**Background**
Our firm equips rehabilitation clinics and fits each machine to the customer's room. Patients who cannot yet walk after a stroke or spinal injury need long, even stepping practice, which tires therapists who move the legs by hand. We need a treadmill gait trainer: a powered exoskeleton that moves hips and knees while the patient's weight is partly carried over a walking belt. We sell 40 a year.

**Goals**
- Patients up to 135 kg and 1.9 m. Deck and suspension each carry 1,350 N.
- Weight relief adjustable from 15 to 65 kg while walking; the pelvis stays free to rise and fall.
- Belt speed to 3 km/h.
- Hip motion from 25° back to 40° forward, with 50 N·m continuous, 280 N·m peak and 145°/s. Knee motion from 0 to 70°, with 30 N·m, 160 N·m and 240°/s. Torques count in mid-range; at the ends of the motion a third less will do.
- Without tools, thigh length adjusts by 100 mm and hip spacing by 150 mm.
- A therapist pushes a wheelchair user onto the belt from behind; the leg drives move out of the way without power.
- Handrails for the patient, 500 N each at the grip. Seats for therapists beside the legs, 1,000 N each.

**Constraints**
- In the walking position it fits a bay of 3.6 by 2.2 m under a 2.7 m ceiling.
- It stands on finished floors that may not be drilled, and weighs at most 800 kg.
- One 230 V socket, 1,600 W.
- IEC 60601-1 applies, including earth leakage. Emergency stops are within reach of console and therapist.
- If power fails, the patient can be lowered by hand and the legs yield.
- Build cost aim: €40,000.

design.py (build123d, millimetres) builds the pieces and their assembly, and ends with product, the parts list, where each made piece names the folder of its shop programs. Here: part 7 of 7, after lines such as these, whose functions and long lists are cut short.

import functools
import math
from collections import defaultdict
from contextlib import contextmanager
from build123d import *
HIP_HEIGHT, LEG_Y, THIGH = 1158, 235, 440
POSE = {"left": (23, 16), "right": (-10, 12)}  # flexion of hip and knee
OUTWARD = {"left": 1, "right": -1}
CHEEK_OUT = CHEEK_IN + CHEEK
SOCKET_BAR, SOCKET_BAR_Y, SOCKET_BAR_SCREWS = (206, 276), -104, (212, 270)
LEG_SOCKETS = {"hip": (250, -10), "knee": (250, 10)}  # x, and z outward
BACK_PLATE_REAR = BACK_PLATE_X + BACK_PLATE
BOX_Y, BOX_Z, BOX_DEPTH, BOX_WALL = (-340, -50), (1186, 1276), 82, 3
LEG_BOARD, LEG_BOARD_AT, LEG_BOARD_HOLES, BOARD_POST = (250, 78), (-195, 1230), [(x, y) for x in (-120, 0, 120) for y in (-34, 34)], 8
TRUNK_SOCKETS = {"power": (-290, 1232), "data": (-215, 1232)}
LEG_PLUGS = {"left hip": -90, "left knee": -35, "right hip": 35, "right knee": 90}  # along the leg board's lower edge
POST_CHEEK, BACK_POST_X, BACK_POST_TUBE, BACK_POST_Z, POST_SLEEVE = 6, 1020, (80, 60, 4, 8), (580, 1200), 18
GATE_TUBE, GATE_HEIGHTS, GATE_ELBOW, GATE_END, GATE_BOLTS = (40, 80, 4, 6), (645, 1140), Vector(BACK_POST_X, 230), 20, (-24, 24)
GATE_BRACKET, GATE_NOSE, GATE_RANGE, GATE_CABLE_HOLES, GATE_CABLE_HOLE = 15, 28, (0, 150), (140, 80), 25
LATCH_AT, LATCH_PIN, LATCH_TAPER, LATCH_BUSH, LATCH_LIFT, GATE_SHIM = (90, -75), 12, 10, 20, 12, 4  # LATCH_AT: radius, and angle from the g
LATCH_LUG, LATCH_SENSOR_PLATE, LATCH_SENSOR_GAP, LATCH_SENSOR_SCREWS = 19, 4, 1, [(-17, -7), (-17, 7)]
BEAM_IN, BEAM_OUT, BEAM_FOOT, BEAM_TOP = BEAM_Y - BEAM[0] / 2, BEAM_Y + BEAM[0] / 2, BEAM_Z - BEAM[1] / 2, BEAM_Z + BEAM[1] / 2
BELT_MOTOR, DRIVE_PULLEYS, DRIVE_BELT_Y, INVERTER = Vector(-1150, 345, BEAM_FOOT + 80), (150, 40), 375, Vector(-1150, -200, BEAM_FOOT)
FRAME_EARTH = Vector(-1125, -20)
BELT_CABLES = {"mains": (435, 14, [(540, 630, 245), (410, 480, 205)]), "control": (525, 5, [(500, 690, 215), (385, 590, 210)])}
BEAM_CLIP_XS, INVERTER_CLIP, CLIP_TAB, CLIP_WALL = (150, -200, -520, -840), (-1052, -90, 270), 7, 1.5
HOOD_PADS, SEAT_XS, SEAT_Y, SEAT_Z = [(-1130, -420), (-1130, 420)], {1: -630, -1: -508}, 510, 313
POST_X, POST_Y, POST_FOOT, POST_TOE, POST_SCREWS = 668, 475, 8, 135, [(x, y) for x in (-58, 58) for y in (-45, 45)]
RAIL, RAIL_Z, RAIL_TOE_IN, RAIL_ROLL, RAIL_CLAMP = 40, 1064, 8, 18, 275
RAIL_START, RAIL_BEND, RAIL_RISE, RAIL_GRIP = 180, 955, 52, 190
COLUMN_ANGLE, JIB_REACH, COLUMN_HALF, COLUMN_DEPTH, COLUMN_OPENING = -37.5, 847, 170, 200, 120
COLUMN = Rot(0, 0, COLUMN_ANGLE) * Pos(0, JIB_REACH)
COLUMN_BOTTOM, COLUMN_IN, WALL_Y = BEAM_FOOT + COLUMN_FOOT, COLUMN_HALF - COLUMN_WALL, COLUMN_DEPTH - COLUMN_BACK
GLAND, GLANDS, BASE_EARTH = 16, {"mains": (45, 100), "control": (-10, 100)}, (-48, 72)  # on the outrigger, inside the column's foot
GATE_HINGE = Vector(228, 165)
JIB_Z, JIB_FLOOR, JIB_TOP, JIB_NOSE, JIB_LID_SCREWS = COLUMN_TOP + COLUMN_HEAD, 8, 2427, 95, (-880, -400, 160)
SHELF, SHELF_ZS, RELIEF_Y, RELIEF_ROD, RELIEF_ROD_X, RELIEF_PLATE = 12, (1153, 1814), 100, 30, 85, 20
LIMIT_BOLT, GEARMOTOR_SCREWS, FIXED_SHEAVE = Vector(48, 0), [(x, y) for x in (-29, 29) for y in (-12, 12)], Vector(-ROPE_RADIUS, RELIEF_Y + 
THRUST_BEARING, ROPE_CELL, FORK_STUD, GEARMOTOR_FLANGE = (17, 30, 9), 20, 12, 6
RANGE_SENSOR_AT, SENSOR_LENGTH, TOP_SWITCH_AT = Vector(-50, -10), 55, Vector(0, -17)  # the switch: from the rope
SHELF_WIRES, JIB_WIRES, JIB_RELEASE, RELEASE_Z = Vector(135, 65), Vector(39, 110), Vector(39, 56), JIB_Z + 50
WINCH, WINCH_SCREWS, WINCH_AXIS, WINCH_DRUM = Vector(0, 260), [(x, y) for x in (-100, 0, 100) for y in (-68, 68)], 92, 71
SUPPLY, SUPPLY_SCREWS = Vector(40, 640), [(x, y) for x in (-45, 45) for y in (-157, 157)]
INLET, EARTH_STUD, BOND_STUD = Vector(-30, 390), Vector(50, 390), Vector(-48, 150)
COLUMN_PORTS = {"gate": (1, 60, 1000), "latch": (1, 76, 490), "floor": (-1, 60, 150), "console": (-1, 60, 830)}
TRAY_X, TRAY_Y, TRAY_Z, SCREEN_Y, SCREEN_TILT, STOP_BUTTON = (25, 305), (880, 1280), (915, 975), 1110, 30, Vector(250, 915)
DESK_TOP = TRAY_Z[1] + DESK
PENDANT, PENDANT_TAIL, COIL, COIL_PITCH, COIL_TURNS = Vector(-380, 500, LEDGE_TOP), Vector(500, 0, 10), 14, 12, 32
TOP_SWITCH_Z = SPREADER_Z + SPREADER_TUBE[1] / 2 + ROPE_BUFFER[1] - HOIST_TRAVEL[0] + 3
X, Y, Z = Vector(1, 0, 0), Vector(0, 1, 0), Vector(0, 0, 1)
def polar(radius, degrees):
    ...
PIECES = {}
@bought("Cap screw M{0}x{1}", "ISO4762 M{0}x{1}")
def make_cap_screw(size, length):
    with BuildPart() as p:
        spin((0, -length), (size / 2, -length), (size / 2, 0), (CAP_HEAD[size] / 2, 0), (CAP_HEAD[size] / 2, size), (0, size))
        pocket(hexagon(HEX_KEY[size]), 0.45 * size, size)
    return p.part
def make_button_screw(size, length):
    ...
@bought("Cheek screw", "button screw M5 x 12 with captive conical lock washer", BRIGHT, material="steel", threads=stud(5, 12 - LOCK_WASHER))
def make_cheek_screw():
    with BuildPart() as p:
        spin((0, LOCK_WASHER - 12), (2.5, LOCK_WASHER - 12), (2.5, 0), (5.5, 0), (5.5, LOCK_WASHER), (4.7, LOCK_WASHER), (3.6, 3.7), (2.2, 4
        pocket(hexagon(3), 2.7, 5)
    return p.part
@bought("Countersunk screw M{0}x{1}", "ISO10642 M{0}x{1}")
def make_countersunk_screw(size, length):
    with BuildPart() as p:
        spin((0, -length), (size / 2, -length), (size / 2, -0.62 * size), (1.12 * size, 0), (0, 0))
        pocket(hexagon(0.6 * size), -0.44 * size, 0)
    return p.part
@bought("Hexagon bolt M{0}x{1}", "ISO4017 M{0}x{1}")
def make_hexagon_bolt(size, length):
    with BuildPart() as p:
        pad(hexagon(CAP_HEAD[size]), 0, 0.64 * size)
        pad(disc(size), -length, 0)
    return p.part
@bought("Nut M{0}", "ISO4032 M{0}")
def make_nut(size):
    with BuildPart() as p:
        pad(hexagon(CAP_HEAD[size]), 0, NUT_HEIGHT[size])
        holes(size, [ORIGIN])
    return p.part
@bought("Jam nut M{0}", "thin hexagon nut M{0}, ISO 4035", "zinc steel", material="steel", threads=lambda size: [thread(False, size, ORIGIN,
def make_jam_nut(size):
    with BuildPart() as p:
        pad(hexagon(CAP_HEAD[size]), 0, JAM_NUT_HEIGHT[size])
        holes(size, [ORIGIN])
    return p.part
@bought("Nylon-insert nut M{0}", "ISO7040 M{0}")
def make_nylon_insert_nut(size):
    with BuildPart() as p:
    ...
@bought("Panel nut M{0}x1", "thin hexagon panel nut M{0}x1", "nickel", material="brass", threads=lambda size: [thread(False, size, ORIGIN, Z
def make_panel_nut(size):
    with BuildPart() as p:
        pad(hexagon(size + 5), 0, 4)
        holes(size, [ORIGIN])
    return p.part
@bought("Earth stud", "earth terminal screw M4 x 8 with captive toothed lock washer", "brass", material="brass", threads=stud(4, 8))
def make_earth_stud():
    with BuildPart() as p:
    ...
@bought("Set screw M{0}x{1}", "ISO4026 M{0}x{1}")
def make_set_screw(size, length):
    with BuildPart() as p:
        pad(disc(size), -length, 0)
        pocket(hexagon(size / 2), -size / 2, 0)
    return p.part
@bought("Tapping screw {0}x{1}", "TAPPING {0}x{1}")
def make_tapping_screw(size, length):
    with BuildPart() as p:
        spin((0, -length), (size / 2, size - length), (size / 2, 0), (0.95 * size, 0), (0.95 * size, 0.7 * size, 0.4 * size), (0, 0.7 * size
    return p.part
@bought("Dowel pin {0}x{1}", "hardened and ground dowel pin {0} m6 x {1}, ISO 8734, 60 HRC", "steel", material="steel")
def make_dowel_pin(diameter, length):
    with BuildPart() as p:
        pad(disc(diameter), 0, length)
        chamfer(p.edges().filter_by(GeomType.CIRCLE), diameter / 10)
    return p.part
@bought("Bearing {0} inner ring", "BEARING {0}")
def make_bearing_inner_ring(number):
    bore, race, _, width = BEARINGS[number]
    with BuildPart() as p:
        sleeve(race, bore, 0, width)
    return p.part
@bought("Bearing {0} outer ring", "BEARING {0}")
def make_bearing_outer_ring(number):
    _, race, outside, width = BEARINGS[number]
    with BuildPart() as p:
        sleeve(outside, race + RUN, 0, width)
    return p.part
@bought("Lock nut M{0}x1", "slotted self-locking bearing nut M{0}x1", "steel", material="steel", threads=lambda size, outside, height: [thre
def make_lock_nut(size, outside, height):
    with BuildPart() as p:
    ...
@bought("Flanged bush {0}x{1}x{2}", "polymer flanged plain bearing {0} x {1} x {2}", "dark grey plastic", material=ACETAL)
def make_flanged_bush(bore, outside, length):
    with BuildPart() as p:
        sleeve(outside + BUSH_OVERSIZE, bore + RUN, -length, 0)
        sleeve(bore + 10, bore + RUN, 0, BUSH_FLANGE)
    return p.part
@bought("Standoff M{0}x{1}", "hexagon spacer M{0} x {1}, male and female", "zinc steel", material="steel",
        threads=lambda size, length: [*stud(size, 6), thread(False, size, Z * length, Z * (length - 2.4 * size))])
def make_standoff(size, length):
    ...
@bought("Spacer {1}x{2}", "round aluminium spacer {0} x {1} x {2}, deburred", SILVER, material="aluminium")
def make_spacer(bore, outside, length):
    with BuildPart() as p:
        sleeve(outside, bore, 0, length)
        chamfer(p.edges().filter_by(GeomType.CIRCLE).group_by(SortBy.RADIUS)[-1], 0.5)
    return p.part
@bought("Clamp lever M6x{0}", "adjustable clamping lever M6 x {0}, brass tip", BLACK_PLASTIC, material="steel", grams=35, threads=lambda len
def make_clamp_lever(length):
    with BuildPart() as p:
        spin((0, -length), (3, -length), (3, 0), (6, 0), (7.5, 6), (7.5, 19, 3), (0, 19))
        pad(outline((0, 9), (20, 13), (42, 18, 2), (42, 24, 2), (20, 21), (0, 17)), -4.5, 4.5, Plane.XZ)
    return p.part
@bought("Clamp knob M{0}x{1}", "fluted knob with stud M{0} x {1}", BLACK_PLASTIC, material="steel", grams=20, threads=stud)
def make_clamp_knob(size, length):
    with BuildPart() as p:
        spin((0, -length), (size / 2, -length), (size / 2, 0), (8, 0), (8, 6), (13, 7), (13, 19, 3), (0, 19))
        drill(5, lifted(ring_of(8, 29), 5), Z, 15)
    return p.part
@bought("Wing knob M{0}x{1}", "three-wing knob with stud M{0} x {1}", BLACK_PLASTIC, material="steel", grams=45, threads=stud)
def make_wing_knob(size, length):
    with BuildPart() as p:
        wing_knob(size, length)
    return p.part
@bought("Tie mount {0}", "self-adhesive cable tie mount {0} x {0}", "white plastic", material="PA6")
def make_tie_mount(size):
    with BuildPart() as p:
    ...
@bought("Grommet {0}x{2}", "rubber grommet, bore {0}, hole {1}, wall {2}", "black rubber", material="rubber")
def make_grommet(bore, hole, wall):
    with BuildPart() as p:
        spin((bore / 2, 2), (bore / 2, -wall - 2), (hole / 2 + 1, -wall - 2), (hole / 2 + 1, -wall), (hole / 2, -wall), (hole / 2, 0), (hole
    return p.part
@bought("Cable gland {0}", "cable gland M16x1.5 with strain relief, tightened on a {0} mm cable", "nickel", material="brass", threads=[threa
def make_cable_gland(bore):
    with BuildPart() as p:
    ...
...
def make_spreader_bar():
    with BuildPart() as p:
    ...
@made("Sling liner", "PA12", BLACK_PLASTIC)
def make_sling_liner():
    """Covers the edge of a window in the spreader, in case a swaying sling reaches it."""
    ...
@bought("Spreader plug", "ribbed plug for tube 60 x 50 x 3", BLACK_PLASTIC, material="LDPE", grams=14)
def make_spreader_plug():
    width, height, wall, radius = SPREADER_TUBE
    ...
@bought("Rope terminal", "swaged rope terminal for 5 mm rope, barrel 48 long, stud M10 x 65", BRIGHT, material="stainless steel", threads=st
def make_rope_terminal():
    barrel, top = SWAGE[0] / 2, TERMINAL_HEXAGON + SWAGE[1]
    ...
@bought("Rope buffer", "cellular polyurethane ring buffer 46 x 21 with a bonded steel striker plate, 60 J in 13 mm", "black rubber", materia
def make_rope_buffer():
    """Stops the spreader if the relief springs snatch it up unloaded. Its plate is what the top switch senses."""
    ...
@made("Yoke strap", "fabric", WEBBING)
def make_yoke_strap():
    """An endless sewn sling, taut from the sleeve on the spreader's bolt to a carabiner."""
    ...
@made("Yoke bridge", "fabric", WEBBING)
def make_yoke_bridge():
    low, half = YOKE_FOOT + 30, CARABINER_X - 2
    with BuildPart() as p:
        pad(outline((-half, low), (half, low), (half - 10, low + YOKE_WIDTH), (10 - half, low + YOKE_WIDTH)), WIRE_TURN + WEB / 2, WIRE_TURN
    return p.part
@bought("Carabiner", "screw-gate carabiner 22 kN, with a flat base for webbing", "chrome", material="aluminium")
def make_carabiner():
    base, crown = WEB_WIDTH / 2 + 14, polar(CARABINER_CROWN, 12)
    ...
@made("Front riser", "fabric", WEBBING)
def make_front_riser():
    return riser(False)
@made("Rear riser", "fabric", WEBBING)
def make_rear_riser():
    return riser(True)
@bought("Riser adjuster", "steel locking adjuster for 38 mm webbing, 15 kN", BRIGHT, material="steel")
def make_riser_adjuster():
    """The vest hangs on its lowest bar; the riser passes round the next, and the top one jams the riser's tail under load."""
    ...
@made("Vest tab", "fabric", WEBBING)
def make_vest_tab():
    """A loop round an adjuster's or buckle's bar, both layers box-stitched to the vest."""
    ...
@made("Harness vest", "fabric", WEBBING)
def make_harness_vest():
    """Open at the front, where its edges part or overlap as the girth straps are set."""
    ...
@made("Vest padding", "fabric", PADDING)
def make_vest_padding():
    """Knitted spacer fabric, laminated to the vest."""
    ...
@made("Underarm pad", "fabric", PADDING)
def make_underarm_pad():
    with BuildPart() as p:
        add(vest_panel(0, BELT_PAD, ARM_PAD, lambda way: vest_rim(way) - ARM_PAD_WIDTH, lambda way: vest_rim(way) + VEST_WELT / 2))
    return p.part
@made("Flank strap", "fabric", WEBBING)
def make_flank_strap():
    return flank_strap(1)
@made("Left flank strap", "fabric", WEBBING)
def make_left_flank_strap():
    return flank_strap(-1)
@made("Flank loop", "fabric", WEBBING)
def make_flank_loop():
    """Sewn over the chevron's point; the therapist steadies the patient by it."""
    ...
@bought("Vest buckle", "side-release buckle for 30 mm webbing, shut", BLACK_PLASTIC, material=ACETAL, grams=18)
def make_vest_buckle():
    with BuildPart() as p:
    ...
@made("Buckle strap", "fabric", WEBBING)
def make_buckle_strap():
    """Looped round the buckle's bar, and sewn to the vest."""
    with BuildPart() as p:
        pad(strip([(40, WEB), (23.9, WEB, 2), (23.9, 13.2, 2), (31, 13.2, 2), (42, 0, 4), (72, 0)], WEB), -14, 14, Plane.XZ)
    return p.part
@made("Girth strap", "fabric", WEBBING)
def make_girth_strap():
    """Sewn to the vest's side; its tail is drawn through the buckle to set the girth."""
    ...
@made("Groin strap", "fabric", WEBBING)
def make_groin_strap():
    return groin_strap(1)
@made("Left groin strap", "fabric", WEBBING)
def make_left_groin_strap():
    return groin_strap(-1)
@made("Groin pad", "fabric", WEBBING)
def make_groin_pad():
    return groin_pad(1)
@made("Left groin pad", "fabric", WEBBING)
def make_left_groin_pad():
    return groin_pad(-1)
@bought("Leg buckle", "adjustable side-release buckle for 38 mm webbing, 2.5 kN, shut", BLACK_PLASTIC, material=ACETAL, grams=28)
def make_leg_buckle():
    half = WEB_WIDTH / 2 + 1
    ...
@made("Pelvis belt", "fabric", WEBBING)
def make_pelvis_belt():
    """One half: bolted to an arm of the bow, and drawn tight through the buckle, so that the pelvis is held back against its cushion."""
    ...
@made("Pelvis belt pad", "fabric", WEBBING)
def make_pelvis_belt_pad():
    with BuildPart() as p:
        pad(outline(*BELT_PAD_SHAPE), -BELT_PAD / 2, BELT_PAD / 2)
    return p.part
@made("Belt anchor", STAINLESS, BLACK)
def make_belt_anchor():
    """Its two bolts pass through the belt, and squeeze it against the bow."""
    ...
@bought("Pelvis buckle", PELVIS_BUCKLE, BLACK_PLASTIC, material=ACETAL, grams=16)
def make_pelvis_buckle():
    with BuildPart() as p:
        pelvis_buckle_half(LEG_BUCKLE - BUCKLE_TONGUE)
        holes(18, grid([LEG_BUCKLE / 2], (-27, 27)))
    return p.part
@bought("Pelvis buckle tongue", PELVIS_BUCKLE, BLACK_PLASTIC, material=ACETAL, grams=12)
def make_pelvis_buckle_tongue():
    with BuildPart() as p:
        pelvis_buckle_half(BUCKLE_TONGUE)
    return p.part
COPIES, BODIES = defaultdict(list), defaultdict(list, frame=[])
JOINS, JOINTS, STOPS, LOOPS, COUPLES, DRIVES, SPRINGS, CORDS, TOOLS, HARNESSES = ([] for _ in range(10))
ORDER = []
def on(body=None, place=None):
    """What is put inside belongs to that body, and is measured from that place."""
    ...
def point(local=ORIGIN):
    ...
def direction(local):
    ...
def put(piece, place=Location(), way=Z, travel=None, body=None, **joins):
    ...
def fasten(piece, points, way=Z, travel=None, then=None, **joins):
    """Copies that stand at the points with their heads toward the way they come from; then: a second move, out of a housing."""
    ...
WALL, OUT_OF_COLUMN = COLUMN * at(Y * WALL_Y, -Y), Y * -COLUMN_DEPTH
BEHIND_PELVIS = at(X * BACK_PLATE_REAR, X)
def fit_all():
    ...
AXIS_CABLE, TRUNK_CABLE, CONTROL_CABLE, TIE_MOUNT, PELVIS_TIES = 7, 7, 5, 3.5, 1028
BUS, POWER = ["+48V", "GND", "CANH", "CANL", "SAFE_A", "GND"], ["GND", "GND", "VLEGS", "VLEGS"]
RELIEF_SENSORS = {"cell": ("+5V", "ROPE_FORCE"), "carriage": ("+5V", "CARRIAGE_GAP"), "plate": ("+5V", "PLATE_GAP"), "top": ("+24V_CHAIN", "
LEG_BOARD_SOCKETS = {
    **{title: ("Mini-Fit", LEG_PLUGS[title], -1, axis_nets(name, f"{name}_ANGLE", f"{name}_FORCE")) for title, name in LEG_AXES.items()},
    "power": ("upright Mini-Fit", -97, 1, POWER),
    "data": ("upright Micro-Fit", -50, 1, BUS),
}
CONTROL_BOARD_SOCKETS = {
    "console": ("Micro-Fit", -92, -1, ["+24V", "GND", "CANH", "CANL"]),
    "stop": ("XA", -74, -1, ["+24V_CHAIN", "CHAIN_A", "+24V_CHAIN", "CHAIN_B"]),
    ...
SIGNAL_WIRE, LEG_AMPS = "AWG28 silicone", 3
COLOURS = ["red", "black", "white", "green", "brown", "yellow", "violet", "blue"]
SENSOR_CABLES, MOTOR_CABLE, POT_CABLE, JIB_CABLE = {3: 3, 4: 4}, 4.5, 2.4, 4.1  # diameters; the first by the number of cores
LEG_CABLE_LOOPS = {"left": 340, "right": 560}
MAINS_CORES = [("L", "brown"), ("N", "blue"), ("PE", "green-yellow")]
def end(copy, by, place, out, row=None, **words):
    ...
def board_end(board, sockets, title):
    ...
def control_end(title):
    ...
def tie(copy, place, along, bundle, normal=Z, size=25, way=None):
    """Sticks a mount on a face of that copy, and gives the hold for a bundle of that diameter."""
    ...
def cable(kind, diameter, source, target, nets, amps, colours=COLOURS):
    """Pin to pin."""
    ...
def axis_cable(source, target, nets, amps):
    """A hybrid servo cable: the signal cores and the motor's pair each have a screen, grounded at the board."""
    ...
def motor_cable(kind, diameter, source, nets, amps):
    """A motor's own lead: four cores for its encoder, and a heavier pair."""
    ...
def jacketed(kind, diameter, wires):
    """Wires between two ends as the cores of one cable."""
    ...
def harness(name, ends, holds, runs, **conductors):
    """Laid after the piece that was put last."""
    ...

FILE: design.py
def wire_leg_cables(legs):
    for title, x in LEG_PLUGS.items():
        leg, axis = title.split()
        out, y = OUTWARD[leg], LEG_BOARD_AT[0] + x
        with on("pelvis", BEHIND_PELVIS):
            hold = tie("Back plate-1", (y, PELVIS_TIES), Y, AXIS_CABLE)
        tip = Vector(LEG_SOCKETS[axis][0], -out * (LEG_Y + LEG_SOCKETS[axis][1]), HIP_HEIGHT + SOCKET_BAR_Y - 76)
        plug = end(legs[leg]["hip"]["sockets"][axis == "knee"], "M17 8", tip, -Z, drawn=legs[leg][axis]["plug"], keyed=f"boot in the {axis}'s colour")
        harness(f"{title.capitalize()} cable", {"board": board_end("Leg", LEG_BOARD_SOCKETS, title), "plug": plug}, {"plate": hold},
                [["board", 155, "plate", LEG_CABLE_LOOPS[leg], point(((tip.X + BACK_PLATE_REAR) / 2, (tip.Y + y) / 2, 875)), "plug"]],
                cables=[axis_cable("board", "plug", LEG_BOARD_SOCKETS[title][3], LEG_AMPS)])


def on_wall(x, height, bundle, along=Y):
    with on("frame", WALL):
        return tie("Column back-1", (x, height), along, bundle, way=[Z * 160, X * -0.35 * x, Z * 60])


def off_wall(x, height, z):
    with on(place=WALL):
        return point((x, height, z))


def through_port(name, shift=0):
    side, depth, height = COLUMN_PORTS[name]
    return [off_wall(side * (COLUMN_HALF + x), height, WALL_Y - depth + shift) for x in (-15, 12)]


def wire_trunk(post_hold):
    """Out of the column, round the gate's hinge, through its upper tube, and under the parallelogram to the junction box."""
    # The loop under the hinge takes up the gate's swing
    bundle, high = 2 * TRUNK_CABLE, Z * GATE_HEIGHTS[1]
    holds = {"board": on_wall(125, 780, bundle), "post": post_hold}
    with on(place=WALL):
        holds["wall"] = tie("Column gate side-1", (COLUMN_IN, 800, 120), Y, bundle, -X, way=[X * -70, Z * 110])
    with on("pelvis", BEHIND_PELVIS):
        holds["pelvis"] = tie("Back plate-1", (-313, PELVIS_TIES), Y, bundle)
        ends = {f"{title} plug": end(f"Trunk socket-{k}", f"M17 {len(LEG_BOARD_SOCKETS[title][3])}", (*centre, BOX_DEPTH + 47), Z, drawn=f"Trunk plug-{k}", keyed=f"key {k}")
                for k, (title, centre) in enumerate(TRUNK_SOCKETS.items(), 1)}
    way, inlet = GATE_WAY.normalized(), GATE_AXIS + GATE_WAY.normalized() * GATE_CABLE_HOLES[0] + high
    gate = [inlet + (-75, 5, -140), inlet - Z * 38, inlet + way * 60 + Z * 8, GATE_ELBOW + high,
            (BACK_POST_X, GATE_CABLE_HOLES[1] + 50, high.Z + 10), (BACK_POST_X, GATE_CABLE_HOLES[1], high.Z - 38), (1005, 62, 920)]
    hanging = [(810, 44, 856), (600, -130, 830), (485, -220, 826), (385, -275, 855), (340, -305, 930)]
    harness("Trunk", ends | {title: control_end(title) for title in TRUNK_SOCKETS}, holds, [
        ["power", 150, "board"], ["data", 135, "board"],
        ["board", 260, off_wall(140, 680, 62), "wall", 1210, off_wall(118, 945, 130), *through_port("gate"), *map(point, gate), "post"],
        {"via": ["post", 790, *map(point, hanging), "pelvis"], "cover": "ties"},
        ["pelvis", 322, point((440, -300, 1110)), point((530, -290, 1180)), "power plug"],
        ["pelvis", 338, point((440, -270, 1115)), point((530, -220, 1180)), "data plug"]],
        cables=[cable("4x1.0 grey robot cable", TRUNK_CABLE, "power", "power plug", POWER, 2 * LEG_AMPS),
                cable("6x0.25 grey twisted-pair robot cable", TRUNK_CABLE, "data", "data plug", [net.replace("SAFE_A", "LATCHED>SAFE_A") for net in BUS], 0.3)])


def wire_supply():
    with on(place=WALL):
        foot, head = (SUPPLY + (0, side * 147.5, 20) for side in (-1, 1))
        ends = {"inlet": end("Mains inlet-1", "spade 6.3", INLET + Z * 26, Z, X, pitch=14), "supply": end("Power supply-1", "ferrule", foot - X * 40, -Y, X, pitch=8),
                "stud": end("Earth stud-3", "ring M4", EARTH_STUD, -X, Z)}
        harness("Mains", ends, {}, [["inlet", 135, point((-15, 430, 60)), "supply"], ["inlet", 120, point((0, 390, 58)), "stud"]],
                wires=[[net, f"inlet.{k}", f"supply.{k}", f"1.5 mm2 {colour}", 7] for k, (net, colour) in enumerate(MAINS_CORES, 1)] + [["PE", "inlet.3", "stud.1", "1.5 mm2 green-yellow"]])
        harness("Feed", {"board": control_end("supply"), "supply": end("Power supply-1", "ferrule", head + X * 20, Y, X, pitch=8)}, {}, [["board", 110, "supply"]],
                wires=[[net, f"board.{k}", f"supply.{k}", "AWG16 " + ("black" if net == "GND" else "red"), 6.5] for k, net in enumerate(CONTROL_BOARD_SOCKETS["supply"][3], 1)])
        holds = {name: tie("Power supply-1", SUPPLY + (-20, y, 41), Y, AXIS_CABLE, way=[Z * 180]) for name, y in (("upper", 110), ("lower", -120))}
        harness("Winch", {"board": control_end("winch"), "winch": end("Winch-1", "lead", WINCH + (75, 39, WINCH_AXIS), Y)}, holds, [["board", 160, "upper", 233, "lower", 245, "winch"]],
                cables=[axis_cable("board", "winch", CONTROL_BOARD_SOCKETS["winch"][3], 5)])
        return end("Power supply-1", "ferrule", foot + X * 10, -Y, X)


def wire_relief_unit(rope_cell):
    high = SHELF_ZS[1] + SHELF
    holds = {f"wall {k}": on_wall(*place, 14) for k, place in enumerate(((129, 1220), (125, 1480), (125, 1740), (135, high + 58)), 1)} | {"head": on_wall(90, 2130, 2 * JIB_CABLE)}
    with on(place=COLUMN):
        top, sensors, pair = Vector(0, RELIEF_Y, high + 125), RANGE_SENSOR_AT + Y * RELIEF_Y, (CHEEK_OUT + 2.5, -140, JIB_Z + 30)
        switch = {"plug": end("Jib rib-1", "PicoBlade 3", pair, -Y, Z, mates="Relief unit.top"),
                  "top": end("Top switch-1", "lead", TOP_SWITCH_AT + (0, -JIB_REACH, TOP_SWITCH_Z + SENSOR_LENGTH), Z, X)}
        ends = {"motor": end("Preload motor-1", "lead", top + (18, 0, -30), X, Y),
                "cell": end(rope_cell, "lead", FIXED_SHEAVE + polar(16, 50) + Z * (high + ROPE_CELL / 2), polar(1, 50), Z),
                "carriage": end("Range sensor-1", "lead", sensors + Z * (SHELF_ZS[0] + SHELF / 2 - SENSOR_LENGTH), -Z, X),
                "plate": end("Range sensor-2", "lead", sensors + Z * (high - SHELF / 2 + SENSOR_LENGTH), Z, X),
                "top": end("Jib rib-1", "PicoBlade 3", pair, Y, Z, mates="Top switch.plug"),
                "light": end("LED bar-1", "spring", (CHEEK_OUT + 7, LAMP_AT.X + 218, LAMP_AT.Y), Y, Z)}
        jib = [point(JIB_WIRES + Z * (JIB_Z + z)) for z in (-20, 20)]
        nose = [point((x, -JIB_REACH - y, JIB_Z + 50)) for x, y in ((30, 75), (5, 70), (0, 35))]
        holds["rib"] = tie("Jib rib-1", (CHEEK_OUT, -20, LAMP_AT.Y - 20), Y, 2 * JIB_CABLE, X)
        along_rib = {f"rib {k}": tie("Jib rib-1", (CHEEK_OUT, -280 * k, JIB_Z + 30), Y, JIB_CABLE, X, 12) for k in (1, 2, 3)}
        holds["over"] = tie("Preload motor-1", top, X, CONTROL_CABLE, size=12)
    nets = {title: CONTROL_BOARD_SOCKETS[title][3] for title in ("preload", "sensors", "lamp")}
    readings = {unit: [[nets["sensors"][3 * k + pin], f"sensors.{3 * k + pin + 1}", f"{unit}.{pin + 1}", COLOURS[pin], 0.05] for pin in range(3)] for k, unit in enumerate(RELIEF_SENSORS)}
    harness("Relief unit", ends | {title: control_end(title) for title in nets}, holds, [
        ["preload", 225, off_wall(130, 1159, 27), "wall 1"],
        ["sensors", 200, off_wall(134, 1159, 27), "wall 1"], ["lamp", 200, off_wall(138, 1159, 27), "wall 1"], ["sensors", 180, off_wall(20, 1095, 70), "carriage"],
        ["wall 1", 263, "wall 2", 263, "wall 3", 157, off_wall(135, high - 6, 26), "wall 4"],
        ["wall 4", 185, off_wall(90, high + 103, 70), "motor"],
        ["wall 4", 220, off_wall(90, high + 133, 70), "over", 110, "plate"], ["wall 4", 240, off_wall(105, high + 88, 14), off_wall(30, high + 13, 14), "cell"],
        ["wall 4", 260, "head", 385, *jib, "rib"], ["rib", 146, "light"], ["rib", 126, "top"]],
        cables=[motor_cable("4x0.14+2x0.5 grey screened cable", AXIS_CABLE, "preload", nets["preload"], 0.8),
                *(jacketed("3x0.25 grey cable", CONTROL_CABLE, readings[unit]) for unit in ("cell", "carriage", "plate")),
                jacketed("3x0.14 grey cable", JIB_CABLE, readings["top"]), cable("2x0.25 grey cable", JIB_CABLE, "lamp", "light", nets["lamp"], 0.35)])
    harness("Top switch", switch, along_rib, [["plug", 138, "rib 1", 283, "rib 2", 283, "rib 3", 185, *nose, "top"]],
            cables=[cable("3x0.14 grey cable", JIB_CABLE, "plug", "top", nets["sensors"][-3:], 0.05)])


def wire_controls():
    def lead(title, far, holds, run, amps, cores="4x0.34"):
        harness(title.title(), {"board": control_end(title), "unit": far}, holds, [["board", *run, "unit"]],
                cables=[cable(f"{cores} grey twisted-pair cable", CONTROL_CABLE, "board", "unit", CONTROL_BOARD_SOCKETS[title][3], amps)])

    with on(place=SCREEN):
        computer = end("Panel computer-1", "Micro-Fit 2x2", (100, -130, 4), -Z, Y)
    # Both cables to the console are tied to the back wall behind the rope, and cross to their port along the side wall.
    holds = {"wall": on_wall(-125, 850, CONTROL_CABLE, (1, 1, 0)), "desk": tie("Console desk-1", (285, 930, DESK_TOP), (1, -1, 0), CONTROL_CABLE)}
    lead("console", computer, holds, [67, "wall", 410, off_wall(-140, 832, 80), *through_port("console", -5), point((350, 870, 930)), "desk", 140], 1.7)
    holds = {"upper": on_wall(-78, 850, CONTROL_CABLE), "wall": on_wall(-112, 800, CONTROL_CABLE, X)}
    lead("stop", end("Stop button-1", "screw", STOP_BUTTON + (10, 0, TRAY_Z[1] - 22), X, Y), holds,
         [59, "upper", 69, "wall", 410, off_wall(-142, 812, 80), *through_port("console", 5), point((345, 872, 900))], 0.1)
    with on(place=COLUMN * Pos(GATE_HINGE + Z * GATE_BRACKET_ZS[0]) * UNDER_LATCH):
        switch, below = end("Latch switch-1", "lead", Z * (LATCH_TAPER + LATCH_SENSOR_GAP - GATE_BRACKET + 30), Z), point((-2, 8, 72))
    holds = {"upper": on_wall(-38, 800, CONTROL_CABLE), "wall": on_wall(-38, 560, CONTROL_CABLE)}
    with on(place=WALL):
        holds["supply"] = tie("Power supply-1", SUPPLY + (30, -135, 41), X, CONTROL_CABLE, way=[Z * 180])
    lead("latch", switch, holds, [115, "upper", 243, "wall", 180, off_wall(0, 500, 64), "supply", 215, *through_port("latch"), below], 0.1, "3x0.25")
    holds = {"upper": on_wall(-112, 740, CONTROL_CABLE), "lower": on_wall(-150, 480, CONTROL_CABLE)}
    with on(place=WALL):
        holds["side"] = tie("Column front side-1", (-COLUMN_IN, 270, 160), Y, CONTROL_CABLE, X, way=[X * 60, Z * 70])
    lead("pendant", end("Pendant-1", "lead", PENDANT + PENDANT_TAIL, X), holds,
         [185, "upper", 270, "lower", 290, "side", 870, off_wall(-130, 175, 152), *through_port("floor"), point((300, 800, 20)), point((250, 630, 150)), point((215, 560, 212))], 0.5, "8x0.14")


def wire_treadmill(mains):
    """Two cables leave the column through glands in its floor, and run on screwed clips under outrigger and beam to the inverter."""
    def anchored(title, diameter):
        bore = BELT_CABLES[title][1]
        with on(place=COLUMN):
            holds = {"gland": {"by": f"Cable gland {diameter}-1", "at": point((*GLANDS[title], BEAM_FOOT + 15)), "along": direction(Z)}}
        for name, place in clip_places(title).items():
            with on(place=place):
                holds[name] = {"by": put(make_cable_clip(bore), travel=20), "at": point(Z * (bore / 2 + CLIP_WALL)), "along": direction(X)}
                fasten(make_button_screw(4, 8), [(0, -bore / 2 - CLIP_TAB, CLIP_WALL)])
        return holds

    def inverter(y):
        return end("Inverter-1", "ferrule", INVERTER + (36, y, 40), X, Y)

    def under_gland(title):
        return point(in_column([(*GLANDS[title], 35)])[0])

    nets, colours = zip(*MAINS_CORES)
    along_beam = ["beam 1", 354, "beam 2", 324, "beam 3", 324, "beam 4"]
    holds = {"upper": on_wall(-50, 740, CONTROL_CABLE), "lower": on_wall(-120, 500, CONTROL_CABLE), "foot": on_wall(-150, 330, CONTROL_CABLE), **anchored("control", CONTROL_CABLE)}
    harness("Belt control", {"board": control_end("inverter"), "inverter": inverter(10)}, holds, [
        ["board", 170, "upper", 260, "lower", 180, "foot", 355, off_wall(-135, 190, 50), off_wall(-50, 155, 90), "gland", 155, under_gland("control"),
         "outrigger 1", 156, "outrigger 2", 252, *along_beam, 915, point((-1010, 440, 35)), point((-1018, 120, 50)), point((-1030, -110, 110)), "inverter"]],
        cables=[cable("5x0.25 grey twisted-pair cable", CONTROL_CABLE, "board", "inverter", CONTROL_BOARD_SOCKETS["inverter"][3], 0.1)])
    holds = {"wall": on_wall(135, 330, TRUNK_CABLE), **anchored("mains", TRUNK_CABLE)}
    harness("Belt mains", {"supply": mains, "inverter": inverter(-50)}, holds, [
        ["supply", 190, "wall", 310, off_wall(125, 180, 40), "gland", 180, under_gland("mains"), "outrigger 1"],
        {"via": ["outrigger 1", 206, "outrigger 2", 272, *along_beam, 680, point((-975, 380, 40)), point((-1000, 100, 50)), "plate 1"], "cover": "conduit 10"},
        ["plate 1", 200, "inverter"]],
        cables=[cable("3x1.0 mains cable", TRUNK_CABLE, "supply", "inverter", nets, 4, colours)])
    with on(place=COLUMN):
        ends = {"base": end("Earth stud-2", "ring M4", (*BASE_EARTH, BEAM_FOOT), Y, Z), "column": end("Earth stud-4", "ring M4", (BOND_STUD.X, WALL_Y, BOND_STUD.Y), -Z, -Y)}
    harness("Earth bond", ends, {}, [["base", 150, "column"]], wires=[["PE", "base.1", "column.1", "2.5 mm2 green-yellow"]])
    ends = {"inverter": end("Inverter-1", "ferrule", INVERTER + (0, 85, 60), Y, X), "motor": end("Belt motor-1", "ferrule", BELT_MOTOR + (0, -115, 100), -Y, X)}
    harness("Belt motor", ends, {}, [["inverter", 395, "motor"]],
            cables=[cable("4x0.75 screened motor cable", 7.5, "inverter", "motor", ["U", "V", "W", "PE"], 2.8, ["brown", "black", "grey", "green-yellow"])])
    ends = {"inverter": end("Inverter-1", "ferrule", INVERTER + (25, 85, 20), Y, X), "stud": end("Earth stud-1", "ring M4", FRAME_EARTH + Z * BEAM_FOOT, -Y, Z)}
    harness("Frame earth", ends, {}, [["inverter", 90, "stud"]], wires=[["PE", "inverter.1", "stud.1", "1.5 mm2 green-yellow"]])


def wire_all(legs, post_hold, rope_cell):
    wire_leg_cables(legs)
    wire_trunk(post_hold)
    wire_relief_unit(rope_cell)
    wire_controls()
    wire_treadmill(wire_supply())

# ---------------------------------------------------------------- the robot at work

GAIT = [(23, 16), (10, 12), (-3, 6), (-10, 12), (5, 55), (26, 30)]  # hip and knee over one stride


def walking(strides=2):
    """Both legs follow the gait half a stride apart, while the belt runs and the pelvis rises and falls."""
    moves = []
    for k in range(1, strides * len(GAIT) + 1):
        rise = (0, 2, 1.5)[k % 3]
        move = {"belt roller": 200 * k, "lift": rise, "relief": -4 * rise, "winch drum": -11 * rise}
        for leg, phase in (("left", k), ("right", k + len(GAIT) // 2)):
            for axis, angle, drawn in zip(("hip", "knee"), GAIT[phase % len(GAIT)], POSE[leg]):
                move[f"{leg} {axis}"] = angle - drawn
        moves.append({"move": move, "seconds": 0.5, "steady": True})
    return moves


def from_the_base(joints, parent="frame"):
    return [found for j in joints if j["on"] == parent for found in (j, *from_the_base(joints, j["moves"]))]


if __name__ == "__main__":
    fit_all()
    assembly = Compound(children=[
        *COPIES["Right beam"],  # Right beam
        *COPIES["Cross tube"],  # Cross tube
        *COPIES["Left beam"],  # Left beam
        *COPIES["Motor plate"],  # Motor plate
        *COPIES["Outrigger"],  # Outrigger
        *COPIES["Post backing"],  # Post backing
        *COPIES["Deck bearer"],  # Deck bearer
        *COPIES["Beam cap"],  # Beam cap
        *COPIES["Axle bracket"],  # Axle bracket
        *COPIES["Levelling foot"],  # Levelling foot
        *COPIES["Nut M12"],  # Nut M12
        *COPIES["Belt motor"],  # Belt motor
        *COPIES["Belt motor shaft"],  # Belt motor shaft
        *COPIES["Belt motor pulley"],  # Belt motor pulley
        *COPIES["Nylon-insert nut M8"],  # Nylon-insert nut M8
        *COPIES["Hexagon bolt M8x35"],  # Hexagon bolt M8x35
        *COPIES["Roller tube"],  # Roller tube
        *COPIES["Roller hub"],  # Roller hub
        *COPIES["Roller pulley"],  # Roller pulley
        *COPIES["Bearing 6205 inner ring"],  # Bearing 6205 inner ring
        *COPIES["Bearing 6205 outer ring"],  # Bearing 6205 outer ring
        *COPIES["Roller axle"],  # Roller axle
        *COPIES["Axle spacer"],  # Axle spacer
        *COPIES["Cap screw M8x60"],  # Cap screw M8x60
        *COPIES["Drive belt"],  # Drive belt
        *COPIES["Inverter"],  # Inverter
        *COPIES["Button screw M5x12"],  # Button screw M5x12
        *COPIES["Earth stud"],  # Earth stud
        *COPIES["Deck tube"],  # Deck tube
        *COPIES["Cap screw M8x20"],  # Cap screw M8x20
        *COPIES["Deck pad"],  # Deck pad
        *COPIES["Deck"],  # Deck
        *COPIES["Deck face"],  # Deck face
        *COPIES["Countersunk screw M6x40"],  # Countersunk screw M6x40
        *COPIES["Walking belt"],  # Walking belt
        *COPIES["Right ledge"],  # Right ledge
        *COPIES["Button screw M6x12"],  # Button screw M6x12
        *COPIES["Ledge knob"],  # Ledge knob
        *COPIES["Left ledge"],  # Left ledge
        *COPIES["Cable gland 7"],  # Cable gland 7
        *COPIES["Cable gland 5"],  # Cable gland 5
        *COPIES["Column foot"],  # Column foot
        *COPIES["Column back"],  # Column back
        *COPIES["Lower shelf"],  # Lower shelf
        *COPIES["Upper shelf"],  # Upper shelf
        *COPIES["Column gate side"],  # Column gate side
        *COPIES["Column front side"],  # Column front side
        *COPIES["Column brow"],  # Column brow
        *COPIES["Column head"],  # Column head
        *COPIES["Jib cove"],  # Jib cove
        *COPIES["Gate latch plate"],  # Gate latch plate
        *COPIES["Gate bracket"],  # Gate bracket
        *COPIES["Console arm"],  # Console arm
        *COPIES["Column band"],  # Column band
        *COPIES["Grommet 30x5"],  # Grommet 30x5
        *COPIES["Eye bolt"],  # Eye bolt
        *COPIES["Grommet 24x12"],  # Grommet 24x12
        *COPIES["Cap screw M12x35"],  # Cap screw M12x35
        *COPIES["Relief carriage"],  # Relief carriage
        *COPIES["Relief bush"],  # Relief bush
        *COPIES["Sheave fork"],  # Sheave fork
        *COPIES["Sheave"],  # Sheave
        *COPIES["Bearing 6004 inner ring"],  # Bearing 6004 inner ring
        *COPIES["Bearing 6004 outer ring"],  # Bearing 6004 outer ring
        *COPIES["Joint spacer"],  # Joint spacer
        *COPIES["Joint shaft"],  # Joint shaft
        *COPIES["Lock nut M20x1"],  # Lock nut M20x1
        *COPIES["Spacer 12x40"],  # Spacer 12x40
        *COPIES["Button screw M6x60"],  # Button screw M6x60
        *COPIES["Nylon-insert nut M6"],  # Nylon-insert nut M6
        *COPIES["Cap screw M12x20"],  # Cap screw M12x20
        *COPIES["Relief rod"],  # Relief rod
        *COPIES["Relief spring"],  # Relief spring
        *COPIES["Preload plate"],  # Preload plate
        *COPIES["Preload nut"],  # Preload nut
        *COPIES["Cap screw M10x30"],  # Cap screw M10x30
        *COPIES["Cap screw M10x160"],  # Cap screw M10x160
        *COPIES["Nut M10"],  # Nut M10
        *COPIES["Thrust housing washer"],  # Thrust housing washer
        *COPIES["Thrust shaft washer"],  # Thrust shaft washer
        *COPIES["Lock nut M17x1"],  # Lock nut M17x1
        *COPIES["Preload motor"],  # Preload motor
        *COPIES["Preload spindle"],  # Preload spindle
        *COPIES["Cap screw M4x16"],  # Cap screw M4x16
        *COPIES["Range sensor"],  # Range sensor
        *COPIES["Panel nut M12x1"],  # Panel nut M12x1
        *COPIES["Shaft collar"],  # Shaft collar
        *COPIES["Cap screw M3x12"],  # Cap screw M3x12
        *COPIES["Standoff M4x12"],  # Standoff M4x12
        *COPIES["Cable clip 5"],  # Cable clip 5
        *COPIES["Button screw M4x8"],  # Button screw M4x8
        *COPIES["Rope load cell"],  # Rope load cell
        *COPIES["Jam nut M12"],  # Jam nut M12
        *COPIES["Winch"],  # Winch
        *COPIES["Winch drum"],  # Winch drum
        *COPIES["Cap screw M6x16"],  # Cap screw M6x16
        *COPIES["Bowden adjuster"],  # Bowden adjuster
        *COPIES["Nut M6"],  # Nut M6
        *COPIES["Power supply"],  # Power supply
        *COPIES["Mains inlet"],  # Mains inlet
        *COPIES["Cap screw M3x8"],  # Cap screw M3x8
        *COPIES["Standoff M3x8"],  # Standoff M3x8
        *COPIES["Control board"],  # Control board
        *COPIES["Jib floor"],  # Jib floor
        *COPIES["Jib rib"],  # Jib rib
        *COPIES["Jib wall"],  # Jib wall
        *COPIES["Jib back"],  # Jib back
        *COPIES["Horn wall"],  # Horn wall
        *COPIES["Horn lid"],  # Horn lid
        *COPIES["LED bar"],  # LED bar
        *COPIES["Rope guide"],  # Rope guide
        *COPIES["Countersunk screw M4x12"],  # Countersunk screw M4x12
        *COPIES["Casing stop"],  # Casing stop
        *COPIES["Top switch"],  # Top switch
        *COPIES["Grommet 9x8"],  # Grommet 9x8
        *COPIES["Grommet 8x3"],  # Grommet 8x3
        *COPIES["Lamp pane"],  # Lamp pane
        *COPIES["Panel screw"],  # Panel screw
        *COPIES["Button screw M6x16"],  # Button screw M6x16
        *COPIES["Post foot"],  # Post foot
        *COPIES["Post tube"],  # Post tube
        *COPIES["Post ring"],  # Post ring
        *COPIES["Post spring tube"],  # Post spring tube
        *COPIES["Post spring rod"],  # Post spring rod
        *COPIES["Countersunk screw M8x25"],  # Countersunk screw M8x25
        *COPIES["Inner post"],  # Inner post
        *COPIES["Rail head cap"],  # Rail head cap
        *COPIES["Rail head"],  # Rail head
        *COPIES["Rail head floor"],  # Rail head floor
        *COPIES["Rail arm"],  # Rail arm
        *COPIES["Rail arm top"],  # Rail arm top
        *COPIES["Rail arm floor"],  # Rail arm floor
        *COPIES["Rail guide block"],  # Rail guide block
        *COPIES["Rail bush"],  # Rail bush
        *COPIES["Post collar"],  # Post collar
        *COPIES["Post key"],  # Post key
        *COPIES["Countersunk screw M5x20"],  # Countersunk screw M5x20
        *COPIES["Post piston"],  # Post piston
        *COPIES["Rail clamp block"],  # Rail clamp block
        *COPIES["Handrail"],  # Handrail
        *COPIES["Rail end plug"],  # Rail end plug
        *COPIES["Rail knob"],  # Rail knob
        *COPIES["Release button"],  # Release button
        *COPIES["Button screw M6x8"],  # Button screw M6x8
        *COPIES["Clamp knob M10x16"],  # Clamp knob M10x16
        *COPIES["Drag screw"],  # Drag screw
        *COPIES["Latch bush"],  # Latch bush
        *COPIES["Latch sensor plate"],  # Latch sensor plate
        *COPIES["Button screw M4x12"],  # Button screw M4x12
        *COPIES["Latch switch"],  # Latch switch
        *COPIES["Panel nut M8x1"],  # Panel nut M8x1
        *COPIES["Gate post"],  # Gate post
        *COPIES["Gate latch arm"],  # Gate latch arm
        *COPIES["Gate post cap"],  # Gate post cap
        *COPIES["Gate tube"],  # Gate tube
        *COPIES["Gate stub"],  # Gate stub
        *COPIES["Gate end plate"],  # Gate end plate
        *COPIES["Flanged bush 30x34x12"],  # Flanged bush 30x34x12
        *COPIES["Grommet 22x4"],  # Grommet 22x4
        *COPIES["Gate shim"],  # Gate shim
        *COPIES["Gate axle"],  # Gate axle
        *COPIES["Set screw M8x12"],  # Set screw M8x12
        *COPIES["Gate latch"],  # Gate latch
        *COPIES["Gate latch pin"],  # Gate latch pin
        *COPIES["Dowel pin 10x30"],  # Dowel pin 10x30
        *COPIES["Wing knob M6x20"],  # Wing knob M6x20
        *COPIES["Right back post cover"],  # Right back post cover
        *COPIES["Back post"],  # Back post
        *COPIES["Post sleeve"],  # Post sleeve
        *COPIES["Back post cheek"],  # Back post cheek
        *COPIES["Upper arm crank"],  # Upper arm crank
        *COPIES["Upper arm tube"],  # Upper arm tube
        *COPIES["Arm gusset"],  # Arm gusset
        *COPIES["Arm boss"],  # Arm boss
        *COPIES["Flanged bush 20x23x20"],  # Flanged bush 20x23x20
        *COPIES["Arm pin"],  # Arm pin
        *COPIES["Gas spring tube"],  # Gas spring tube
        *COPIES["Gas spring rod"],  # Gas spring rod
        *COPIES["Dowel pin 10x50"],  # Dowel pin 10x50
        *COPIES["Lower arm"],  # Lower arm
        *COPIES["Lock sector"],  # Lock sector
        *COPIES["Parking strap"],  # Parking strap
        *COPIES["Parking strap tip"],  # Parking strap tip
        *COPIES["Strap button"],  # Strap button
        *COPIES["Right parking strap"],  # Right parking strap
        *COPIES["Dowel pin 10x80"],  # Dowel pin 10x80
        *COPIES["Stop buffer"],  # Stop buffer
        *COPIES["Hexagon bolt M10x25"],  # Hexagon bolt M10x25
        *COPIES["Standoff M6x70"],  # Standoff M6x70
        *COPIES["Tie mount 25"],  # Tie mount 25
        *COPIES["Cap screw M10x90"],  # Cap screw M10x90
        *COPIES["Side plate"],  # Side plate
        *COPIES["Back pad upright"],  # Back pad upright
        *COPIES["Top spacer"],  # Top spacer
        *COPIES["Button screw M5x20"],  # Button screw M5x20
        *COPIES["Hexagon bolt M10x60"],  # Hexagon bolt M10x60
        *COPIES["Lock handwheel"],  # Lock handwheel
        *COPIES["Back plate"],  # Back plate
        *COPIES["Upper lug"],  # Upper lug
        *COPIES["Lower lug"],  # Lower lug
        *COPIES["End plate"],  # End plate
        *COPIES["Guide rod"],  # Guide rod
        *COPIES["Width spindle"],  # Width spindle
        *COPIES["Thigh bar"],  # Thigh bar
        *COPIES["Joint bearing inner ring"],  # Joint bearing inner ring
        *COPIES["Joint bearing outer ring"],  # Joint bearing outer ring
        *COPIES["Preload ring"],  # Preload ring
        *COPIES["Hub spacer"],  # Hub spacer
        *COPIES["Nut housing"],  # Nut housing
        *COPIES["Nut bearing outer ring"],  # Nut bearing outer ring
        *COPIES["Nut bearing inner ring"],  # Nut bearing inner ring
        *COPIES["Leg motor"],  # Leg motor
        *COPIES["Leg motor shaft"],  # Leg motor shaft
        *COPIES["Nut sleeve"],  # Nut sleeve
        *COPIES["Nut pulley"],  # Nut pulley
        *COPIES["Ball nut"],  # Ball nut
        *COPIES["Cap screw M3x25"],  # Cap screw M3x25
        *COPIES["Motor pulley"],  # Motor pulley
        *COPIES["Toothed belt"],  # Toothed belt
        *COPIES["Set screw M3x5"],  # Set screw M3x5
        *COPIES["Belt guard"],  # Belt guard
        *COPIES["Ball screw 204"],  # Ball screw 204
        *COPIES["Screw guide"],  # Screw guide
        *COPIES["Hip guide cylinder"],  # Hip guide cylinder
        *COPIES["Load cell"],  # Load cell
        *COPIES["Jam nut M8"],  # Jam nut M8
        *COPIES["Rod eye"],  # Rod eye
        *COPIES["Needle bearing"],  # Needle bearing
        *COPIES["Eye spacer"],  # Eye spacer
        *COPIES["Hip cheek"],  # Hip cheek
        *COPIES["Hip beam"],  # Hip beam
        *COPIES["Socket bar"],  # Socket bar
        *COPIES["Cover block"],  # Cover block
        *COPIES["Carriage bush"],  # Carriage bush
        *COPIES["Width nut left"],  # Width nut left
        *COPIES["Countersunk screw M3x16"],  # Countersunk screw M3x16
        *COPIES["Button screw M5x16"],  # Button screw M5x16
        *COPIES["Plug guard"],  # Plug guard
        *COPIES["Edge buffer"],  # Edge buffer
        *COPIES["Button screw M4x20"],  # Button screw M4x20
        *COPIES["Potentiometer"],  # Potentiometer
        *COPIES["Potentiometer spindle"],  # Potentiometer spindle
        *COPIES["Dowel pin 10x60"],  # Dowel pin 10x60
        *COPIES["Hip sensor arm"],  # Hip sensor arm
        *COPIES["Leg socket"],  # Leg socket
        *COPIES["Shank head"],  # Shank head
        *COPIES["Ball screw 125"],  # Ball screw 125
        *COPIES["Knee guide cylinder"],  # Knee guide cylinder
        *COPIES["Knee cheek"],  # Knee cheek
        *COPIES["Thigh tube"],  # Thigh tube
        *COPIES["Cheek screw"],  # Cheek screw
        *COPIES["Knee sensor arm"],  # Knee sensor arm
        *COPIES["Rod block"],  # Rod block
        *COPIES["Rod bush"],  # Rod bush
        *COPIES["Cap screw M5x20"],  # Cap screw M5x20
        *COPIES["Shank tube"],  # Shank tube
        *COPIES["Lifter bracket"],  # Lifter bracket
        *COPIES["Clamp knob M6x12"],  # Clamp knob M6x12
        *COPIES["Lifter bar"],  # Lifter bar
        *COPIES["Shank bar"],  # Shank bar
        *COPIES["Index collar"],  # Index collar
        *COPIES["Left shank collar"],  # Left shank collar
        *COPIES["Right shank collar"],  # Right shank collar
        *COPIES["Cap screw M5x10"],  # Cap screw M5x10
        *COPIES["Clamp knob M6x20"],  # Clamp knob M6x20
        *COPIES["Index plunger"],  # Index plunger
        *COPIES["Index pin"],  # Index pin
        *COPIES["Tie mount 12"],  # Tie mount 12
        *COPIES["Left outer knee cover"],  # Left outer knee cover
        *COPIES["Cover washer"],  # Cover washer
        *COPIES["Button screw M4x10"],  # Button screw M4x10
        *COPIES["Left inner knee cover"],  # Left inner knee cover
        *COPIES["Knee grommet"],  # Knee grommet
        *COPIES["Blanking plug"],  # Blanking plug
        *COPIES["Left outer hip cover"],  # Left outer hip cover
        *COPIES["Left inner hip cover"],  # Left inner hip cover
        *COPIES["Hip cushion"],  # Hip cushion
        *COPIES["Hip cushion cover"],  # Hip cushion cover
        *COPIES["Hip strap buckle"],  # Hip strap buckle
        *COPIES["Hip strap"],  # Hip strap
        *COPIES["Hip strap tip"],  # Hip strap tip
        *COPIES["Thigh cuff rod"],  # Thigh cuff rod
        *COPIES["Clamp lever M6x14"],  # Clamp lever M6x14
        *COPIES["Cuff clamp"],  # Cuff clamp
        *COPIES["Thigh cuff hoop"],  # Thigh cuff hoop
        *COPIES["Cuff loop"],  # Cuff loop
        *COPIES["Button screw M4x6"],  # Button screw M4x6

        *COPIES["Thigh cuff band"],  # Thigh cuff band
        *COPIES["Thigh cuff strap"],  # Thigh cuff strap
        *COPIES["Calf cuff rod"],  # Calf cuff rod
        *COPIES["Calf cuff hoop"],  # Calf cuff hoop
        *COPIES["Calf cuff band"],  # Calf cuff band
        *COPIES["Calf cuff strap"],  # Calf cuff strap
        *COPIES["Ankle cuff rod"],  # Ankle cuff rod
        *COPIES["Ankle cuff hoop"],  # Ankle cuff hoop
        *COPIES["Ankle cuff band"],  # Ankle cuff band
        *COPIES["Ankle cuff strap"],  # Ankle cuff strap
        *COPIES["Cap screw M5x30"],  # Cap screw M5x30
        *COPIES["Ball knob"],  # Ball knob
        *COPIES["Width nut right"],  # Width nut right
        *COPIES["Right inner knee cover"],  # Right inner knee cover
        *COPIES["Right outer knee cover"],  # Right outer knee cover
        *COPIES["Right inner hip cover"],  # Right inner hip cover
        *COPIES["Right outer hip cover"],  # Right outer hip cover
        *COPIES["Width handwheel"],  # Width handwheel
        *COPIES["Set screw M6x6"],  # Set screw M6x6
        *COPIES["Leg board"],  # Leg board
        *COPIES["Junction box"],  # Junction box
        *COPIES["Trunk socket"],  # Trunk socket
        *COPIES["Panel nut M17x1"],  # Panel nut M17x1
        *COPIES["Cap screw M4x90"],  # Cap screw M4x90
        *COPIES["Button screw M6x20"],  # Button screw M6x20
        *COPIES["Standoff M6x110"],  # Standoff M6x110
        *COPIES["Pelvis bow"],  # Pelvis bow
        *COPIES["Pelvis pad guide"],  # Pelvis pad guide
        *COPIES["Pelvis pad plate"],  # Pelvis pad plate
        *COPIES["Pelvis pad rod"],  # Pelvis pad rod
        *COPIES["Pelvis cushion"],  # Pelvis cushion
        *COPIES["Back pad stem"],  # Back pad stem
        *COPIES["Dowel pin 8x20"],  # Dowel pin 8x20
        *COPIES["Clamp knob M8x32"],  # Clamp knob M8x32
        *COPIES["Back pad rod"],  # Back pad rod
        *COPIES["Back pad plate"],  # Back pad plate
        *COPIES["Back pad board"],  # Back pad board
        *COPIES["Back pad foam"],  # Back pad foam
        *COPIES["Back pad cover"],  # Back pad cover
        *COPIES["Trunk plug"],  # Trunk plug
        *COPIES["Hip plug"],  # Hip plug
        *COPIES["Knee plug"],  # Knee plug
        *COPIES["Console tray"],  # Console tray
        *COPIES["Console desk"],  # Console desk
        *COPIES["Stop button"],  # Stop button
        *COPIES["Panel nut M22x1"],  # Panel nut M22x1
        *COPIES["Hexagon bolt M6x12"],  # Hexagon bolt M6x12
        *COPIES["Screen stand"],  # Screen stand
        *COPIES["Panel computer"],  # Panel computer
        *COPIES["Pendant"],  # Pendant
        *COPIES["Cable clip 14"],  # Cable clip 14
        *COPIES["Left back post cover"],  # Left back post cover
        *COPIES["Gate handle"],  # Gate handle
        *COPIES["Jib lid"],  # Jib lid
        *COPIES["Column panel"],  # Column panel
        *COPIES["Hood top"],  # Hood top
        *COPIES["Hood side"],  # Hood side
        *COPIES["Hood cheek"],  # Hood cheek
        *COPIES["Hood rib"],  # Hood rib
        *COPIES["Hood bridge"],  # Hood bridge
        *COPIES["Seat pad board"],  # Seat pad board
        *COPIES["Seat pad foam"],  # Seat pad foam
        *COPIES["Seat pad cover"],  # Seat pad cover
        *COPIES["Tapping screw 4.8x13"],  # Tapping screw 4.8x13
        *COPIES["Nose skirt"],  # Nose skirt
        *COPIES["Nose top"],  # Nose top
        *COPIES["Seat spacer"],  # Seat spacer
        *COPIES["Seat guide"],  # Seat guide
        *COPIES["Seat bracket"],  # Seat bracket
        *COPIES["Seat bumper"],  # Seat bumper
        *COPIES["Tapping screw 4.8x16"],  # Tapping screw 4.8x16
        *COPIES["Wing knob M10x22"],  # Wing knob M10x22
        *COPIES["Ramp deck"],  # Ramp deck
        *COPIES["Ramp bar"],  # Ramp bar
        *COPIES["Ramp gusset"],  # Ramp gusset
        *COPIES["Ramp rib"],  # Ramp rib
        *COPIES["Ramp kerb"],  # Ramp kerb
        *COPIES["Ramp mat"],  # Ramp mat
        *COPIES["Spreader bar"],  # Spreader bar
        *COPIES["Rope terminal"],  # Rope terminal
        *COPIES["Nylon-insert nut M10"],  # Nylon-insert nut M10
        *COPIES["Rope buffer"],  # Rope buffer
        *COPIES["Sling liner"],  # Sling liner
        *COPIES["Harness vest"],  # Harness vest
        *COPIES["Vest padding"],  # Vest padding
        *COPIES["Underarm pad"],  # Underarm pad
        *COPIES["Flank strap"],  # Flank strap
        *COPIES["Left flank strap"],  # Left flank strap
        *COPIES["Flank loop"],  # Flank loop
        *COPIES["Vest buckle"],  # Vest buckle
        *COPIES["Buckle strap"],  # Buckle strap
        *COPIES["Girth strap"],  # Girth strap
        *COPIES["Leg buckle"],  # Leg buckle
        *COPIES["Vest tab"],  # Vest tab
        *COPIES["Groin strap"],  # Groin strap
        *COPIES["Groin pad"],  # Groin pad
        *COPIES["Left groin strap"],  # Left groin strap
        *COPIES["Left groin pad"],  # Left groin pad
        *COPIES["Riser adjuster"],  # Riser adjuster
        *COPIES["Carabiner"],  # Carabiner
        *COPIES["Front riser"],  # Front riser
        *COPIES["Yoke strap"],  # Yoke strap
        *COPIES["Rear riser"],  # Rear riser
        *COPIES["Yoke bridge"],  # Yoke bridge
        *COPIES["Spacer 12x36"],  # Spacer 12x36
        *COPIES["Spacer 18x8.5"],  # Spacer 18x8.5
        *COPIES["Button screw M8x70"],  # Button screw M8x70
        *COPIES["Spreader plug"],  # Spreader plug
        *COPIES["Pelvis belt"],  # Pelvis belt
        *COPIES["Pelvis buckle"],  # Pelvis buckle
        *COPIES["Pelvis buckle tongue"],  # Pelvis buckle tongue
        *COPIES["Pelvis belt pad"],  # Pelvis belt pad
        *COPIES["Belt anchor"],  # Belt anchor
    ])
    product = {
        "name": "Treadmill gait rehabilitation exoskeleton",
        "yearly": 40,

        "pieces": PIECES,
        "bodies": BODIES,
        # Metal threads without a lock nut or lock washer get medium thread locker, knobs and levers apart; it isn't listed
        "joins": JOINS,
        "joints": from_the_base(JOINTS),
        "stops": STOPS,
        "loops": LOOPS,
        "couples": COUPLES,
        "drives": DRIVES,
        "tools": TOOLS,
        "springs": SPRINGS,
        # Rails: mains 230 V 7 A from the switched, fused inlet to the power supply and on to the inverter. 48 V 19.5 A from the power supply
        #   to the control board, which makes VLEGS (12 A; 15 A fuse and relay), VHOIST (5.8 A; 10 A fuse and relay), +48V (3 A fuse: logic),
        #   and by a step-down +24V (3 A fuse: console, lamp) and +24V_CHAIN (1 A fuse: stop circuit, brake, top switch).
        #   On each board, +12V for the gate drivers, +5V 0.5 A for the sensors and +3V3 for the controller.
        # Hip and knee motors (3 A rated, 16.6 A for a second): a 100 V bridge with a slow 6.3 A fuse each on the leg board; their encoders,
        #   potentiometers and load cells: its timers and analogue inputs; all by that joint's cable and harness. The leg board has VLEGS, +48V,
        #   SAFE_A and the CAN bus by "Trunk". A joint that holds its peak torque draws 6.5 A from VLEGS.
        # Winch motor, brake and encoder: bridge, low-side switch and timer of the control board, by "Winch". Preload motor and encoder, rope
        #   load cell, range sensors, top switch and lamp: the control board, by "Relief unit". Belt motor: the inverter, set to give it 300 W at most, by "Belt motor".
        # Both channels of the stop circuit pass the console's button, by "Stop", and the pendant's, by "Pendant", and stay off until reset.
        #   SAFE_A enables the bridges and lifts the brake, SAFE_B works the motor rails' relays, and each feeds one of the inverter's
        #   torque-off inputs, by "Belt control". The controller reads both and can drop both. The pendant's keys: its inputs. No fans.
        #   On its way to the leg board and the inverter, SAFE_A passes the latch switch, by "Latch", and is then LATCHED; the hoist works with the gate open.
        # What stands under "cables" is the hoist rope, and the release cord with its Bowden casing down to the winch's hand release.
        "cables": CORDS,
        "harnesses": HARNESSES,
        "order": ORDER,
        "show": walking(),
        "carries": [{"on": ["Deck-1"], "newtons": 1350}, {"on": ["Spreader bar-1"], "newtons": 1350}],
        "spec": {"grams": 720000, "volts": 230, "watts": 1600, "loads": [
            {"on": "Handrail-1", "newtons": 500, "way": [0, 0, -1], "at": point(Vector(POST_X, POST_Y, RAIL_Z) + polar(RAIL_BEND - 100, 180 + RAIL_TOE_IN))},
            {"on": "Seat bracket-1", "newtons": 1000, "way": [0, 0, -1], "at": [SEAT_XS[1], SEAT_Y, SEAT_Z]}]},
    }
